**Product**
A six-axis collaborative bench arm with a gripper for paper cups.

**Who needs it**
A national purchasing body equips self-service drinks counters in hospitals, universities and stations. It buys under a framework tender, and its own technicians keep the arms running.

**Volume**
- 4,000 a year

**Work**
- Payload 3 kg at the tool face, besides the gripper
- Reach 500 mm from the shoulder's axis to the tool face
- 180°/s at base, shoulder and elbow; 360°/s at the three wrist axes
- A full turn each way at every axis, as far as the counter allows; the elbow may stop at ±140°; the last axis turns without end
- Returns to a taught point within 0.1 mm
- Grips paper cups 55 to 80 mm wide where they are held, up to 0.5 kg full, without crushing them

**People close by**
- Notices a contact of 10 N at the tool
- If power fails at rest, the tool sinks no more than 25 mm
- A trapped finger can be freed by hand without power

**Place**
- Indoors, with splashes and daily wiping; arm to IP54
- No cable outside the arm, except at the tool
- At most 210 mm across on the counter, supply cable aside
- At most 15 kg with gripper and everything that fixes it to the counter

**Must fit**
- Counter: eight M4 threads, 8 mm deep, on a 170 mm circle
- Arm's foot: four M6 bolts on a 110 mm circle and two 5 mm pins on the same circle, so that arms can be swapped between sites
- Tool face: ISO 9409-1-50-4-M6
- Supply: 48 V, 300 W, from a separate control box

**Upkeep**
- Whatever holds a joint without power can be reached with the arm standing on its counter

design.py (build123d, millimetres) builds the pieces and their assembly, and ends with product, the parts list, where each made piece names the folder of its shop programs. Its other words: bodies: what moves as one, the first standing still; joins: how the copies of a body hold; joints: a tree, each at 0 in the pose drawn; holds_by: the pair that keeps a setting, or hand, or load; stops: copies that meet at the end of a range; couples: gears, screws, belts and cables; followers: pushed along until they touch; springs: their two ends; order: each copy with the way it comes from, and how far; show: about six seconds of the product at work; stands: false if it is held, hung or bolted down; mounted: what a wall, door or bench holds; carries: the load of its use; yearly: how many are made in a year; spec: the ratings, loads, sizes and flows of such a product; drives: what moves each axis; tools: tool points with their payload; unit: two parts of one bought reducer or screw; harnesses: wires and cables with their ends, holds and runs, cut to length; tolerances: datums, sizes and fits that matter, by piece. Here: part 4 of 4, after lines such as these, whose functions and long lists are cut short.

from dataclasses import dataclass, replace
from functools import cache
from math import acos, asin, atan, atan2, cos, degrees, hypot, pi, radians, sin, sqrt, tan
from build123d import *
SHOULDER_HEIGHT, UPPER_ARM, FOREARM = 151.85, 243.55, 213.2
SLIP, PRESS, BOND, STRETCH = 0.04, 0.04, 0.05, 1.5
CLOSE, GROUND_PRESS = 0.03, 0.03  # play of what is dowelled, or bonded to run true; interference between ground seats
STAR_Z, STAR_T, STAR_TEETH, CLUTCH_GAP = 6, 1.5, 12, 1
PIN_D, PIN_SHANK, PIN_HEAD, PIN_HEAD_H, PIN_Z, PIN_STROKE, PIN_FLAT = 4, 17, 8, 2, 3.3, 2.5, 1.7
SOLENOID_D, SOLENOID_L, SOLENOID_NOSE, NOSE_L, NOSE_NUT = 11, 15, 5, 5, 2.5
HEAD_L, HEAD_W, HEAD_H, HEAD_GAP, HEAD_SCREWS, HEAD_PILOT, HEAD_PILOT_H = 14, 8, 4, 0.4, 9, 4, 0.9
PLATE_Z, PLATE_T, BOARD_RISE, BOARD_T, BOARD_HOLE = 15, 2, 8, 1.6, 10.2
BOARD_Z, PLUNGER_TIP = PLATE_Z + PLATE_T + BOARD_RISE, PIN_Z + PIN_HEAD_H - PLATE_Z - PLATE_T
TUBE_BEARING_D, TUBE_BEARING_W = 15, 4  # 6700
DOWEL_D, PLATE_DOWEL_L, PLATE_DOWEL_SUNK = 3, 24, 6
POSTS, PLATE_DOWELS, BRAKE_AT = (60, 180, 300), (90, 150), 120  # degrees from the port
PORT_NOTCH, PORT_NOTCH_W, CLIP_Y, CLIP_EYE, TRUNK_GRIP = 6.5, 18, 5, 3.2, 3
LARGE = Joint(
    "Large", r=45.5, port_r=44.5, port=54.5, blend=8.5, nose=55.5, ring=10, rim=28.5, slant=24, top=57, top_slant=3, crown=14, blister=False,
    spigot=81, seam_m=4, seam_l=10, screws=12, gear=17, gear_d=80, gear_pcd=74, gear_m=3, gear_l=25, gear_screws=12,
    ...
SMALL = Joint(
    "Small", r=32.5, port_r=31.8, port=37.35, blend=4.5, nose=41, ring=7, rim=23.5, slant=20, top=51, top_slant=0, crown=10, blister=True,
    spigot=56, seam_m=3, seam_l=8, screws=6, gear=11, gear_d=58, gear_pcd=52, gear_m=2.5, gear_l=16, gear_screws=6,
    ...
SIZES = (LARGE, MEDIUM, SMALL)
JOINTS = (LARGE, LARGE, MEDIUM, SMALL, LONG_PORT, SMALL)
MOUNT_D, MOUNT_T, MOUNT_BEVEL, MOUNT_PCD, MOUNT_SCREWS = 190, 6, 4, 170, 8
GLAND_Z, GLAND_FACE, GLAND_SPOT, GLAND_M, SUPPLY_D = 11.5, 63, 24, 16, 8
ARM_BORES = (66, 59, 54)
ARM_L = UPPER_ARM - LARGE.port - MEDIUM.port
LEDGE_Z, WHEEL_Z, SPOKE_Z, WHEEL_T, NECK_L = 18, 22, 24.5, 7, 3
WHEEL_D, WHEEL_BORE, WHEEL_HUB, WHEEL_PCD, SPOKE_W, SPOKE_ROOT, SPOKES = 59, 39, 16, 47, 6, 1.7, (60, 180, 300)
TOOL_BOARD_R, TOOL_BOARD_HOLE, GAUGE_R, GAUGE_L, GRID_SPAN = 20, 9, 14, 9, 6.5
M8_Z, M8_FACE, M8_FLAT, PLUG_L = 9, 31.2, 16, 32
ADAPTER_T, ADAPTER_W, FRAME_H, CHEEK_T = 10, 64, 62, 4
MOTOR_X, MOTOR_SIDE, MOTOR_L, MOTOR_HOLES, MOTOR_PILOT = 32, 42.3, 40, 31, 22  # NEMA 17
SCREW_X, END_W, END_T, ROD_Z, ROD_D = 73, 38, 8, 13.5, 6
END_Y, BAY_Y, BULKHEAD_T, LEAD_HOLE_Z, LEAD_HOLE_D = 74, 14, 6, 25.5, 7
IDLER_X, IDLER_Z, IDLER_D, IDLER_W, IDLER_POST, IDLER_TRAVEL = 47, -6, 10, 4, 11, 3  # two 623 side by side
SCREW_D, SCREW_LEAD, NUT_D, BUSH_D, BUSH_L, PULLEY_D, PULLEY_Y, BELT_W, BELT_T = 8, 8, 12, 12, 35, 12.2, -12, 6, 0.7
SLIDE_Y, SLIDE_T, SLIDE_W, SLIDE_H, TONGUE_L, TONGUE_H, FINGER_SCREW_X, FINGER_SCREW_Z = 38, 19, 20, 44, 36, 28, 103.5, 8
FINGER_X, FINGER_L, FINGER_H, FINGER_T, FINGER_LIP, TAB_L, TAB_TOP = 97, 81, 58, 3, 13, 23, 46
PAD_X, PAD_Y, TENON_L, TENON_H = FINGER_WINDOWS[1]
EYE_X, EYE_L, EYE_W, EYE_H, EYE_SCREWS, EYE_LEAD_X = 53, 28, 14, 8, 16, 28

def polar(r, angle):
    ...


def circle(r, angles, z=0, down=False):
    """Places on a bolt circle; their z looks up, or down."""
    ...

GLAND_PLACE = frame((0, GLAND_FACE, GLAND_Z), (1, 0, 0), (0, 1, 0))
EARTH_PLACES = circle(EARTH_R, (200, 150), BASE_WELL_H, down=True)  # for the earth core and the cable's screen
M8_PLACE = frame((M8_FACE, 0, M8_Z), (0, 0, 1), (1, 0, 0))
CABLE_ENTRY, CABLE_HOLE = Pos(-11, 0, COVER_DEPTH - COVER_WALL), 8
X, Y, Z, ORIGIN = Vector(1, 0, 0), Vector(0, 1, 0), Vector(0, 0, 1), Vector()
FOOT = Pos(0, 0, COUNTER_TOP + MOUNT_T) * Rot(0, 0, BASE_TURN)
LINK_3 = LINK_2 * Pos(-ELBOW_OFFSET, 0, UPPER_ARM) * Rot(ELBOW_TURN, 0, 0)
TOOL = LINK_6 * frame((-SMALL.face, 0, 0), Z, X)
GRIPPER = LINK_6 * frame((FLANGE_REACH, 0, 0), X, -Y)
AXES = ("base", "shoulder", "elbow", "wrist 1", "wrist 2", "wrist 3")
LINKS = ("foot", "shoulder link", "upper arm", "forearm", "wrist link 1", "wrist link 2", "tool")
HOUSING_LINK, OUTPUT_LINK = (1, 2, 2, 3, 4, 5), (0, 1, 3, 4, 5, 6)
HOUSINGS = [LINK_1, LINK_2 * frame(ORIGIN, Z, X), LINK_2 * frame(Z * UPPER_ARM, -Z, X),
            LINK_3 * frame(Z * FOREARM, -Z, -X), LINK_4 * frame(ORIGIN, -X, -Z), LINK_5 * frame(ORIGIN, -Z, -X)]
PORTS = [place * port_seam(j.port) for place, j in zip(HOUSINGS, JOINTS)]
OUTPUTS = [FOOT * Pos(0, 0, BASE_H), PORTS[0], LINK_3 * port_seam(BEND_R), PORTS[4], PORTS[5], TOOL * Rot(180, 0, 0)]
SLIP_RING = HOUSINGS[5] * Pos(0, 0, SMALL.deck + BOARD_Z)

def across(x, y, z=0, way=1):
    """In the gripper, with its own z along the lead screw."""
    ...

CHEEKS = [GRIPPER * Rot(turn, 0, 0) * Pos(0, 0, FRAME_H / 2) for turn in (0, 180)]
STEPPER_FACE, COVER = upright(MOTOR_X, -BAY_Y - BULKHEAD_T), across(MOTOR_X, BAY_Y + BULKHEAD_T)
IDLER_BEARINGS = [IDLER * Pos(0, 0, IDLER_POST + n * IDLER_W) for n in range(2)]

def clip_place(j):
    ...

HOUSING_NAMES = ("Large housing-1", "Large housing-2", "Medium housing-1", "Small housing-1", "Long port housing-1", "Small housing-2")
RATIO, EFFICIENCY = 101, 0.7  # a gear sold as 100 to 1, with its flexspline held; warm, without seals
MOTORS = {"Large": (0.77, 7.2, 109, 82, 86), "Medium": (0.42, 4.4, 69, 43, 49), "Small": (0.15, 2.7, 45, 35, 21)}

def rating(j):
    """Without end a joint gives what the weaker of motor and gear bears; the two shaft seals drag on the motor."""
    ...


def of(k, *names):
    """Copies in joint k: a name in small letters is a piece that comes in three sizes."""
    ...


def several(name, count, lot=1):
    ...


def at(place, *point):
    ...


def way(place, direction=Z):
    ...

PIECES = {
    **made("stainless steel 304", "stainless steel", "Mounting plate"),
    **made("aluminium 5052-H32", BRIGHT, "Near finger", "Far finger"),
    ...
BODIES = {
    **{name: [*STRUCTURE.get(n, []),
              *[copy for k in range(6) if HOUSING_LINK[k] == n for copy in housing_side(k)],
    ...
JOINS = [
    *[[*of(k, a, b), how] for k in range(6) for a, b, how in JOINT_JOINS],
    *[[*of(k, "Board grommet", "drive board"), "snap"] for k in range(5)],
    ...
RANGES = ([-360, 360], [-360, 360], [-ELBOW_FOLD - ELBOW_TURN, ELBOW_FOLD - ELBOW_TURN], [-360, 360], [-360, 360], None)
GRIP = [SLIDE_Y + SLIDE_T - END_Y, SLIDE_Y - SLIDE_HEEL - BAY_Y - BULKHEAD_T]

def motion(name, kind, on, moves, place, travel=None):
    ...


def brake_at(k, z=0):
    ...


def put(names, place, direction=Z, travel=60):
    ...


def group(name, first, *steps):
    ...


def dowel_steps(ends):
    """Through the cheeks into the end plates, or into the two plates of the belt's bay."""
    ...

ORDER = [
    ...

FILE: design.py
    group("gripper", "Motor plate-1", put("Lead bush-1", GRIPPER, Y), put(["Stepper motor-1", "Stepper rotor-1", *several("Stepper tie screw", 4)], GRIPPER, -Y),
          put(several("Motor screw", 4), GRIPPER, Y), put("Motor pulley-1", GRIPPER, Y), put("Pulley set screw-1", GRIPPER), put("Encoder magnet-1", GRIPPER, Y), put("@spindle", GRIPPER, Y, 110),
          {"put": ["Belt-1"], "in_place": "wound"},  # the endless belt is looped over both pulleys while the spindle is still free
          put("Gripper cheek-2", GRIPPER, -Z), put("@driver", GRIPPER, Y, 90), put("Belt guard-1", GRIPPER, X), put("Gripper cheek-1", GRIPPER), *dowel_steps(ends=False),
          *[put(several("Cheek screw", 5, n + 1), cheek) for n, cheek in enumerate(CHEEKS)], put("Cup sensor-1", GRIPPER), put(several("Cup sensor screw", 2), GRIPPER),
          put("@finger 1", GRIPPER, -Y, 70), put("@finger 2", GRIPPER, Y, 70),
          put("@end 1", GRIPPER, -Y), put(several("Guide rod", 2), GRIPPER, Y, 180), put("@end 2", GRIPPER, Y), *dowel_steps(ends=True),
          *[put(several("End plate screw", 4, n + 1), cheek) for n, cheek in enumerate(CHEEKS)],
          # Now that the spindle has its bearings, the idler is pressed against the belt and its screw tightened
          *[put(names, COVER) for names in ("Gripper board-1", several("Gripper board screw", 2), several("Cover standoff", 2), "@cover", several("Cover screw", 2))]),
    group("adapter", "Gripper adapter-1", put(several("Adapter dowel", 2), TOOL)),
    put("Tool pin-1", TOOL), put("@adapter", TOOL), put(several("Adapter bolt", 4), TOOL), put("@gripper", TOOL),
    *[put(several("Adapter screw", 2, n + 1), cheek) for n, cheek in enumerate(CHEEKS)],
    put(["Tool plug-1", "Tool plug nut-1"], TOOL, X, 20),
]

# ---------------------------------------------------------------- wiring
# 48 V, 2 A as a rule, comes through a 10 A fuse from the control box, which holds the arm to 300 W (6.25 A), has the stop button's contactors and takes up the braking energy.
#   Supply and RS-485 pair run from drive board to drive board through the hollow shafts, and through the slip ring to the tool board.
#   Each pole has two fine wires and two contacts: as far as the elbow 13.8 A of wire on 12 A of plug, in the wrists 9.2 A on 6 A.
#   A fuse stands wherever the wire gets thinner: 8 A after the elbow, for the 5.4 A of three wrists and tool, and 1 A before the slip ring, for the tool's 0.4 A.
#   The bus is a twisted pair from the box to the tool; the supply cable's screen ends on a screw of its own in the base.
#   Each drive board: J1 axis, J2 port, J3 motor (three half bridges; 9.6 and 8.2 A at peak torque on a 10 A plug, 3 A on the wrists' 3 A plug),
#   J4 brake solenoid (48 V for 50 ms, then pulsed to 12 V and 85 mA; the pin falls in without it), J5 motor encoder and J6 output encoder (3.3 V, 30 mA each),
#   and on the small board J7 for the slip ring.
#   A second processor on it reads encoders and currents too, reports to the box, and can cut off the gate drivers and drop the brake.
# 24 V, 0.6 A, is made on the tool board: J2 tool socket, J3 to J5 strain gauges (2.75 V on six 1 kilohm bridges, all sampled at once, 3900 times a second).
#   Gripper board: J1 tool socket (XH 4), J2 stepper (PH 4; 0.8 A a phase at most), J3 cup sensor (PH 3).
TRUNK = (("+48V", "red"), ("+48V", "red"), ("GND", "black"), ("GND", "black"), ("BUS_A", "white"), ("BUS_B", "blue"))
# Supply wire, bus wire and the most amps on the way to each joint and to the tool. The supply wires lie loose beside the pair, so that they bear the joints' twist
TRUNK_SIZES = (*[("AWG24 silicone", "AWG26 flex twisted pair")] * 4, *[("AWG26 silicone", "AWG28 silicone twisted pair")] * 2, ("AWG26 flex", "AWG26 flex twisted pair"))
TRUNK_AMPS = (6.25, 6.25, 6.25, 5.4, 3.7, 2.1, 0.4)
TOOL_PINS = (("AI2", "white"), ("AI3", "brown"), ("DI1", "green"), ("DI0", "yellow"), ("+24V", "grey"), ("DO1", "pink"), ("DO0", "blue"), ("GND", "red"))
LEAD_LENGTHS = {"Large": (104, 23, 45, 40), "Medium": (90, 21, 38, 36), "Small": (72, 19, 37, 34)}  # motor, brake and the two encoders


def socket(board, ref, **more):
    return {"board": board, "ref": ref, **more}


def leads(copy, place, out, pitch, row=Y):
    return {"on": copy, "by": "lead", "at": at(place), "out": way(place, out), "row": way(place, row), "pitch": pitch}


def harness(name, after, start, end, length, points, wires, **run):
    """Wires (net, size and colour, amps) from pin to like pin."""
    return {"name": name, "after": after, "ends": {"a": start, "b": end}, "runs": [{"via": ["a", length, *points, "b"], **run}],
            "wires": [[net, f"a.{n + 1}", f"b.{n + 1}", wire, amps] for n, (net, wire, amps) in enumerate(wires)]}


def trunk_wires(k, plus="+48V"):
    """The tool takes one wire a pole. The plus changes its name at a fuse."""
    (supply, bus), wires = TRUNK_SIZES[k], TRUNK if k < len(JOINTS) else tuple(dict.fromkeys(TRUNK))
    return [(net, f"{bus} {colour}", 0.05) if "BUS" in net else (net.replace("+48V", plus), f"{supply} {colour}", TRUNK_AMPS[k] / wires.count((net, colour)))
            for net, colour in wires]


def over_board(k, *points, turn=0):
    return [at(HOUSINGS[k] * Rot(0, 0, turn), x, y, JOINTS[k].deck + BOARD_Z + BOARD_T + z) for x, y, z in points]


def headroom(k):
    """How high over a board the wires run, to come down into its plugs."""
    return 19.5 if k < 3 else 14


def by_axis(k):
    """From J1 through the grommet, which grips the wires and keeps their twist from the plug, down the hollow shaft and out of the output flange."""
    arch, below = over_board(k, (-7, 0, headroom(k)), (0, 0, -10))
    return [33 if k < 3 else 30, arch, f"grommet {k + 1}", below, at(OUTPUTS[k], 0, 0, 15), at(OUTPUTS[k], 0, 0, -4)]


def by_port(k):
    """From J2 through the clip in the board's notch, and on down to the port."""
    x = JOINTS[k].board_r - 3
    arch, below = over_board(k, (x - 6, CLIP_Y, headroom(k)), (x + 2, CLIP_Y, -13))
    return [31 if k < 3 else 27, arch, f"clip {k + 1}", below]


def joint_harnesses(k):
    j, board, after, place, name = JOINTS[k], of(k, "drive board"), f"@{AXES[k]} board", HOUSINGS[k], AXES[k].capitalize()
    rim, lengths = j.board_r - 2.5, LEAD_LENGTHS[j.name]
    size, amps = "AWG20" if j is LARGE else "AWG22", MOTORS[j.name][1]
    arch = (2, 17 - j.board_r) if k < 3 else (5, 11 - j.board_r)
    found = [
        harness(f"{name} motor", after, leads(of(k, "winding"), place * Pos(j.stator_d / 2 - 2.4, -4.5, j.deck + 1.5), X, 1.4), socket(board, "J3"), lengths[0],
                over_board(k, (rim + 1, -4, -22), (rim, -4, 3), (rim - 9, -10, 12), (*arch, headroom(k) - 1)),
                [(f"MOTOR_{phase}", f"{size} PTFE {colour}", amps) for phase, colour in zip("UVW", ("blue", "green", "yellow"))]),
        harness(f"{name} brake", after, leads(of(k, "Solenoid"), brake_at(k, PLATE_Z + PLATE_T + SOLENOID_L), Z, 1.5), socket(board, "J4"), lengths[1],
                over_board(k, (-j.pin_r / 4, j.pin_r - 2, 11)), [("+48V", "AWG28 PTFE red", 0.1), ("BRAKE", "AWG28 PTFE black", 0.1)])]
    for n, (head, z, nets) in enumerate((("Motor", PLATE_Z - HEAD_H / 2, "ENC_A ENC_B"), ("Output", PLATE_Z + PLATE_T + HEAD_H / 2, "SSI_CLK SSI_DATA"))):
        side = 2 - 4 * n
        found.append(harness(
            f"{name} {head.lower()} encoder", after, leads(of(k, f"{head} encoder head"), place * Rot(0, 0, j.heads_at) * Pos(j.head_r + HEAD_W / 2, side, j.deck + z), X, 0.8),
            socket(board, f"J{5 + n}", keyed="by the housing's colour"), lengths[2 + n], over_board(k, (rim, side, -3), (rim, side, 4), (rim - 5, -4 * n, 11), turn=j.heads_at),
            [(net, f"AWG30 PTFE {colour}", 0.03) for net, colour in zip(f"+3V3 GND {nets}".split(), ("red", "black", "white", "green"))]))
    return found


def trunk_holds(via):
    """The grommets and clips on a way. A clip takes the wires when the seam before it is closed."""
    holds = {}
    for k, j in enumerate(JOINTS):
        holds[f"clip {k + 1}"] = {"by": of(k, "Wire clip"), "at": at(HOUSINGS[k] * clip_place(j), CLIP_EYE, 0, 0), "along": way(HOUSINGS[k])}
        holds[f"grommet {k + 1}"] = {"by": of(k, "Board grommet"), "at": over_board(k, (0, 0, -BOARD_T / 2))[0], "along": way(HOUSINGS[k])}
    return {name: hold for name, hold in holds.items() if name in via}


def axis_harness(k, to, end, via, plus="+48V"):
    """The tail of joint k, on the way to joint to. It is threaded, pinned at J1 and tested on the bench; at the seam its other plug only has to be pushed home."""
    via, seam = [*by_axis(k), *via], f"@{AXES[to]} joint"
    start = socket(of(k, "drive board"), "J1", fitted_in_place=True)
    return {**harness(f"Trunk to {AXES[to]}", f"@{AXES[k]} board", start, {**end, "after": seam}, via[0], via[1:], trunk_wires(to, plus)),
            "holds": {name: {**hold, "after": seam} if "clip" in name else hold for name, hold in trunk_holds(via).items()}}


def port_socket(k, **more):
    return socket(of(k, "drive board"), "J2", **more)


def gauge_nets(n):
    return ["EXCITE", "GND", *[f"{bridge}_{n}{pole}" for bridge in ("BEND", "SHEAR") for pole in "PN"]]


def arm_tape(z):
    return {"by": "tape", "on": "Upper arm tube-1", "at": at(PORTS[1], 0, ARM_BORES[1] / 2 - 1.8, z), "along": way(PORTS[1])}


THROUGH_FOREARM = [at(LINK_3, *point) for point in ((25, 0, 3), (3, 0, 25), (0, 0, 80), (0, 0, FOREARM - SMALL.port - 10))]
THROUGH_UPPER_ARM = [*by_port(1), 62, "low", ARM_L - 69, "high", 62, *by_port(2)[::-1]]
BASE_PAIR = {"by": "Nano-Fit 2x3", "at": at(FOOT, 0, 0, 40), "row": way(FOOT, X)}
SUPPLY_CORES = [*[(net, f"0.5 mm2 {wire.split()[-1]}", amps) for net, wire, amps in trunk_wires(0)], ("PE", "AWG20 green-yellow", 0), ("SCREEN", "AWG20 grey", 0)]
SUPPLY_ENDS = [*[f"arm.{n + 1}" for n in range(len(TRUNK))], "earth.1", "screen.1"]
GRIPPER_CORES = (("+24V", 5, "grey", 0.5), ("GND", 8, "red", 0.5), ("DO0", 7, "blue", 0.01), ("DI0", 4, "yellow", 0.01))
PLUG_TAIL_PLACE = TOOL * M8_PLACE * Pos(0, 0, 3 + PLUG_L)
HARNESSES = [
    *[found for k in range(6) for found in joint_harnesses(k)],
    {"name": "Supply cable", "after": "@foot",  # 6 m long, with a plug for the control box; only its first length is drawn
     "ends": {"box": {"by": "open", "at": at(FOOT * GLAND_PLACE, 0, 0, 60), "out": way(FOOT, -Y)},
              "strip": {"by": "strip", "at": at(FOOT * GLAND_PLACE, 0, 0, -24), "along": way(FOOT, -Y)},
              "arm": {**BASE_PAIR, "out": way(FOOT, -Z), "mates": "Trunk to base.b", "fitted_in_place": True},
              **{name: {"on": f"Earth screw-{n + 1}", "by": "ring M4", "at": at(FOOT * EARTH_PLACES[n]), "out": way(FOOT, out), "row": way(FOOT, -Z)}
                 for n, (name, out) in enumerate((("earth", X), ("screen", Vector(*polar(1, -30)))))}},
     "holds": {"gland": {"by": "Cable gland-1", "at": at(FOOT * GLAND_PLACE, 0, 0, 10), "along": way(FOOT, -Y)}},
     "runs": [["box", 50, "gland", 34, "strip"], {"via": ["strip", 110, *[at(FOOT, x, y, 10) for x, y in ((15, 20), (25, -5), (8, -15))], "arm"], "cover": "twisted"},
              ["strip", 70, at(FOOT, -4, 0, 12), "earth"], ["strip", 42, at(FOOT, -6, 16, 15), "screen"]],
     "cables": [{"kind": "7x0.5 screened cable, the bus a twisted pair, with drain wire", "d": SUPPLY_D, "from": "box", "to": "strip",
                 "cores": [[net, str(n + 1), str(n + 1), wire.split()[-1], amps] for n, (net, wire, amps) in enumerate(SUPPLY_CORES)]}],
     "wires": [[net, f"strip.{n + 1}", SUPPLY_ENDS[n], wire, amps] for n, (net, wire, amps) in enumerate(SUPPLY_CORES)]},
    axis_harness(0, 0, {**BASE_PAIR, "out": way(FOOT), "mates": "Supply cable.arm"}, [145]),
    axis_harness(1, 1, port_socket(0), [143, *by_port(0)[::-1]]),
    {**harness("Trunk to elbow", "Upper arm tube-1", port_socket(1), port_socket(2, after="@elbow joint"), THROUGH_UPPER_ARM[0], THROUGH_UPPER_ARM[1:], trunk_wires(2), cover="twisted"),
     "holds": {"low": arm_tape(35), "high": arm_tape(ARM_L - 35), **trunk_holds(THROUGH_UPPER_ARM)}},
    axis_harness(2, 3, port_socket(3), [335, *THROUGH_FOREARM, *by_port(3)[::-1]], "+48V_OUT>+48V"),
    axis_harness(3, 4, port_socket(4), [135, *by_port(4)[::-1]]),
    axis_harness(4, 5, port_socket(5), [116, *by_port(5)[::-1]]),
    harness("Slip ring case", "@wrist 3 board", leads("Slip ring case-1", SLIP_RING * Pos(0, 0, 8), Z, 1.5), socket(of(5, "drive board"), "J7"), 23,
            over_board(5, (-4, 5, headroom(5))), trunk_wires(6, "+48V_TOOL")),
    harness("Slip ring rotor", "@wrist 3 joint", leads("Slip ring rotor-1", SLIP_RING * Pos(0, 0, -8), -Z, 1.5),
            socket("Tool board-1", "J1", fitted_in_place=True), 140,
            [at(TOOL, *point) for point in ((0, 0, -15), (0, 0, 1), (-4, 7, 5), (-14, 12, 4), (-21, 0, 4), (-12, -13, 4))],
            trunk_wires(6, "+48V_TOOL>+48V"), cover="twisted"),
    harness("Tool socket", "Tool socket-1", leads("Tool socket-1", TOOL * M8_PLACE * Pos(0, 0, -4.5), -Z, 0.85), socket("Tool board-1", "J2", fitted_in_place=True), 18,
            [at(TOOL, 18, 0, 5.5)], [(net, f"AWG28 PTFE {colour}", 0.6) for net, colour in TOOL_PINS]),
    *[harness(f"Gauge {n + 1}", "Tool board-1", leads(f"Strain gauge-{n + 1}", spoke * Pos(GAUGE_R - GAUGE_L / 2, 0, SPOKE_Z - 0.5), -X, 0.7),
              socket("Tool board-1", f"J{5 - n}", keyed="each lead reaches its own socket"), 33, [at(spoke, x, 0, z) for x, z in ((5, 23), (2.5, 17), (2.5, 10), (5.5, 6))],
              [(net, f"AWG32 PTFE {colour}", 0.01) for net, colour in zip(gauge_nets(3 - n), ("red", "black", "white", "green", "yellow", "blue"))])
      for n, spoke in enumerate(TOOL * Rot(0, 0, angle) for angle in SPOKES)],
    {"name": "Gripper cable", "after": "Gripper board-1",
     "ends": {"plug": {"on": "Tool socket-1", "drawn": "Tool plug-1", "by": "M8 8", "at": at(PLUG_TAIL_PLACE), "out": way(PLUG_TAIL_PLACE)},
              "strip": {"by": "strip", "at": at(COVER * CABLE_ENTRY, 0, 0, -8), "along": way(COVER, -Z), "body": "tool"},
              "driver": socket("Gripper board-1", "J1", fitted_in_place=True)},
     "holds": {"grommet": {"by": "Cover grommet-1", "at": at(COVER * CABLE_ENTRY, 0, 0, 1), "along": way(COVER, -Z)}},
     "runs": [["plug", 88, at(PLUG_TAIL_PLACE, 28, 0, 27), "grommet", 9, "strip", 70, at(COVER, -4, 8, 24), at(COVER, 6, 12, 34), at(COVER, 14, 4, 28), "driver"]],
     "cables": [{"kind": "4x0.14 cable", "d": 4.5, "from": "plug", "to": "strip",
                 "cores": [[net, str(pin), str(n + 1), colour, amps] for n, (net, pin, colour, amps) in enumerate(GRIPPER_CORES)]}],
     "wires": [[net, f"strip.{n + 1}", f"driver.{n + 1}", f"0.14 mm2 {colour}", amps] for n, (net, _, colour, amps) in enumerate(GRIPPER_CORES)]},
    harness("Stepper", "Gripper board-1", leads("Stepper motor-1", GRIPPER * Pos(MOTOR_X, 11.5 - MOTOR_L - BAY_Y - BULKHEAD_T, LEAD_HOLE_Z), Y, 2, X),
            socket("Gripper board-1", "J2", fitted_in_place=True), 110,
            [*[at(GRIPPER, MOTOR_X + 1, y, LEAD_HOLE_Z) for y in (-22, 0, 26)], at(COVER, 3, -20, 22)],
            [(net, f"AWG26 {colour}", 0.8) for net, colour in zip(("A1", "A2", "B1", "B2"), ("black", "green", "red", "blue"))]),
    harness("Cup sensor", "Gripper board-1", leads("Cup sensor-1", CHEEKS[0] * Pos(EYE_X - EYE_L / 2, 0, CHEEK_T + EYE_H / 2), -X, 1.2),
            socket("Gripper board-1", "J3", fitted_in_place=True), 75,
            [at(GRIPPER, EYE_LEAD_X, 0, 33), at(GRIPPER, EYE_LEAD_X + 1, 6, LEAD_HOLE_Z), at(GRIPPER, MOTOR_X - 1.5, 18, LEAD_HOLE_Z), at(COVER, -4, -20, 22)],
            [(net, f"AWG28 {colour}", 0.03) for net, colour in zip(("+24V", "GND", "CUP"), ("brown", "blue", "black"))]),
]

# The encoder plate carries a bearing of the joint's axis and sets the heads' gaps, so its dowel holes and the housing's are held to a close position:
# they are reamed through jig-ground slip bushes, and each jig is centred in its piece's bore
DOWEL_POSITION = 0.05


def dowel_tolerances(j, face, bore, bore_z, hole_z):
    """From the face that the standoffs bear on, and the bore on the axis."""
    return {"datums": [at(circle(j.post_r - 2, POSTS, face)[0]), [bore / 2, 0, bore_z]],
            "features": [{"at": at(place), "size": "H7", "position": DOWEL_POSITION} for place in circle(j.post_r, PLATE_DOWELS, hole_z)]}


TOLERANCES = {
    **{name.rpartition("-")[0]: dowel_tolerances(j, j.deck, j.stator_d + BOND, j.deck - j.stack / 2, j.deck - PLATE_DOWEL_SUNK / 2) for name, j in zip(HOUSING_NAMES, JOINTS)},
    **{f"{j.name} encoder plate": dowel_tolerances(j, 0, TUBE_BEARING_D + CLOSE, PLATE_T / 2, PLATE_T / 2) for j in SIZES},
}

product = {
    "name": "Six-axis collaborative robot arm, 3 kg, with cup gripper",
    "yearly": 4000,
    "pieces": PIECES,
    "bodies": BODIES,
    "joins": JOINS,
    "joints": [
        *[motion(axis, "hinge", LINKS[k], LINKS[k + 1], HOUSINGS[k] * Pos(0, 0, JOINTS[k].gear_z + JOINTS[k].race_z), RANGES[k]) for k, axis in enumerate(AXES)],
        *[motion(f"{axis} rotor", "hinge", LINKS[HOUSING_LINK[k]], f"{axis} rotor", HOUSINGS[k] * Pos(0, 0, JOINTS[k].seat)) for k, axis in enumerate(AXES)],
        *[{**motion(f"{axis} clutch", "hinge", f"{axis} rotor", f"{axis} brake star", HOUSINGS[k] * Pos(0, 0, JOINTS[k].deck + STAR_Z + STAR_T / 2)),
           "holds_by": of(k, "clutch wave washer", "brake star")} for k, axis in enumerate(AXES)],
        *[motion(f"{axis} brake", "slide", LINKS[HOUSING_LINK[k]], f"{axis} plunger", brake_at(k, PLATE_Z), [0, PIN_STROKE]) for k, axis in enumerate(AXES)],
        *[motion(f"{axis} brake pin", "slide", LINKS[HOUSING_LINK[k]], f"{axis} brake pin", brake_at(k), [0, PIN_STROKE]) for k, axis in enumerate(AXES)],
        motion("grip", "slide", "tool", "near finger", across(SCREW_X, -SLIDE_Y), GRIP),
        motion("far finger", "slide", "tool", "far finger", across(SCREW_X, SLIDE_Y, way=-1), GRIP),
        motion("lead screw", "hinge", "tool", "lead screw", across(SCREW_X, 0)),
        motion("gripper rotor", "hinge", "tool", "gripper rotor", across(MOTOR_X, -BAY_Y)),
        *[motion(f"idler {n + 1}", "hinge", "tool", f"idler {n + 1}", place * Pos(0, 0, IDLER_W / 2) * Rot(180, 0, 0)) for n, place in enumerate(IDLER_BEARINGS)],
    ],
    "couples": [
        *[{"follows": f"{axis} rotor", "drive": axis, "ratio": -RATIO if k < 2 else RATIO, "unit": True,
           "between": of(k, "wave generator", "flexspline" if k < 2 else "circular spline")} for k, axis in enumerate(AXES)],
        {"follows": "lead screw", "drive": "grip", "ratio": -360 / SCREW_LEAD, "between": ["Lead screw-1", "Lead nut-1"], "unit": True},
        {"follows": "far finger", "drive": "lead screw", "ratio": -SCREW_LEAD / 360, "between": ["Lead nut-2", "Lead screw-1"], "unit": True},
        {"follows": "gripper rotor", "drive": "lead screw", "between": ["Motor pulley-1", "Screw pulley-1"], "belt": "Belt-1"},
        *[{"follows": f"idler {n}", "drive": "lead screw", "between": [f"Idler bearing outer ring-{n}", "Screw pulley-1"], "belt": "Belt-1", "crossed": True} for n in (1, 2)],
    ],
    "followers": [{"joint": f"{axis} brake pin", "between": of(k, "Brake pin", "Solenoid plunger"), "toward": 1} for k, axis in enumerate(AXES)],
    "stops": [
        *[{"joint": f"{axis} brake", "at": end, "between": of(k, "Solenoid plunger", "Solenoid")} for k, axis in enumerate(AXES) for end in (0, PIN_STROKE)],
        *[{"joint": joint, "at": end, "between": [f"Gripper slide-{n}", stop]} for n, joint, plate in ((1, "grip", "Motor plate-1"), (2, "far finger", "Driver plate-1"))
          for end, stop in zip(GRIP, (f"End plate-{n}", plate))],
    ],
    "springs": [{"copy": of(k, "Brake spring"), "from": [LINKS[HOUSING_LINK[k]], at(brake_at(k))], "to": [f"{axis} brake pin", at(brake_at(k, PIN_Z))]} for k, axis in enumerate(AXES)],
    "drives": [
        *[{"joint": axis, "by": of(k, "stator", "rotor"), **rating(JOINTS[k]), "brake": True} for k, axis in enumerate(AXES)],
        # Pulled in, at 12 and at 48 V; at the start of its stroke 48 V give 1.8 N
        *[{"joint": f"{axis} brake", "by": of(k, "Solenoid", "Solenoid plunger"), "rated": 3, "peak": 6, "speed": 100} for k, axis in enumerate(AXES)],
        # At each pad, with 0.4 and 0.8 A. The motor runs on its encoder, so its current sets the force, 5 N for a paper cup; a hand can push the fingers back
        {"joint": "grip", "by": ["Stepper motor-1", "Stepper rotor-1"], "rated": 23, "peak": 46, "speed": 80},
    ],
    "tools": [{"on": "Tool flange-1", "at": at(GRIPPER), "payload_kg": 3},
              {"on": "Gripper adapter-1", "at": at(GRIPPER, FINGER_X + PAD_X, 0, PAD_Y), "payload_kg": 0.5}],  # a full cup between the pads
    "carries": [{"on": ["Tool flange-1"], "newtons": 30}],
    "harnesses": HARNESSES,
    "tolerances": TOLERANCES,
    "order": ORDER,
    "show": [
        {"move": {"base": 35, "shoulder": -39, "elbow": -26, "wrist 1": 69.5, "wrist 2": 3, "wrist 3": -8, "grip": GRIP[0]}, "seconds": 1.5},
        {"move": {"grip": -3}, "seconds": 0.7},
        {"move": {"base": -130, "shoulder": -34, "elbow": 10, "wrist 1": -61.5, "wrist 2": -87, "wrist 3": 82}, "seconds": 1.8},
        {"move": {"wrist 3": 262}, "seconds": 0.9},
        {"move": {"base": 0, "shoulder": 0, "elbow": 0, "wrist 1": 0, "wrist 2": 0, "wrist 3": 0, "grip": 0}, "seconds": 1.8},
    ],
    "stands": False,
    "mounted": ["Mounting plate-1", *several("Counter screw", MOUNT_SCREWS)],
    "spec": {
        "grams": 11000 + 1100 + 1300,
        "volts": 48, "watts": 300, "ip": 54,  # the arm's; the gripper is open
        "mates": [["Base-1", "PCD 110"], ["Tool flange-1", "PCD 50"]],
    },
}
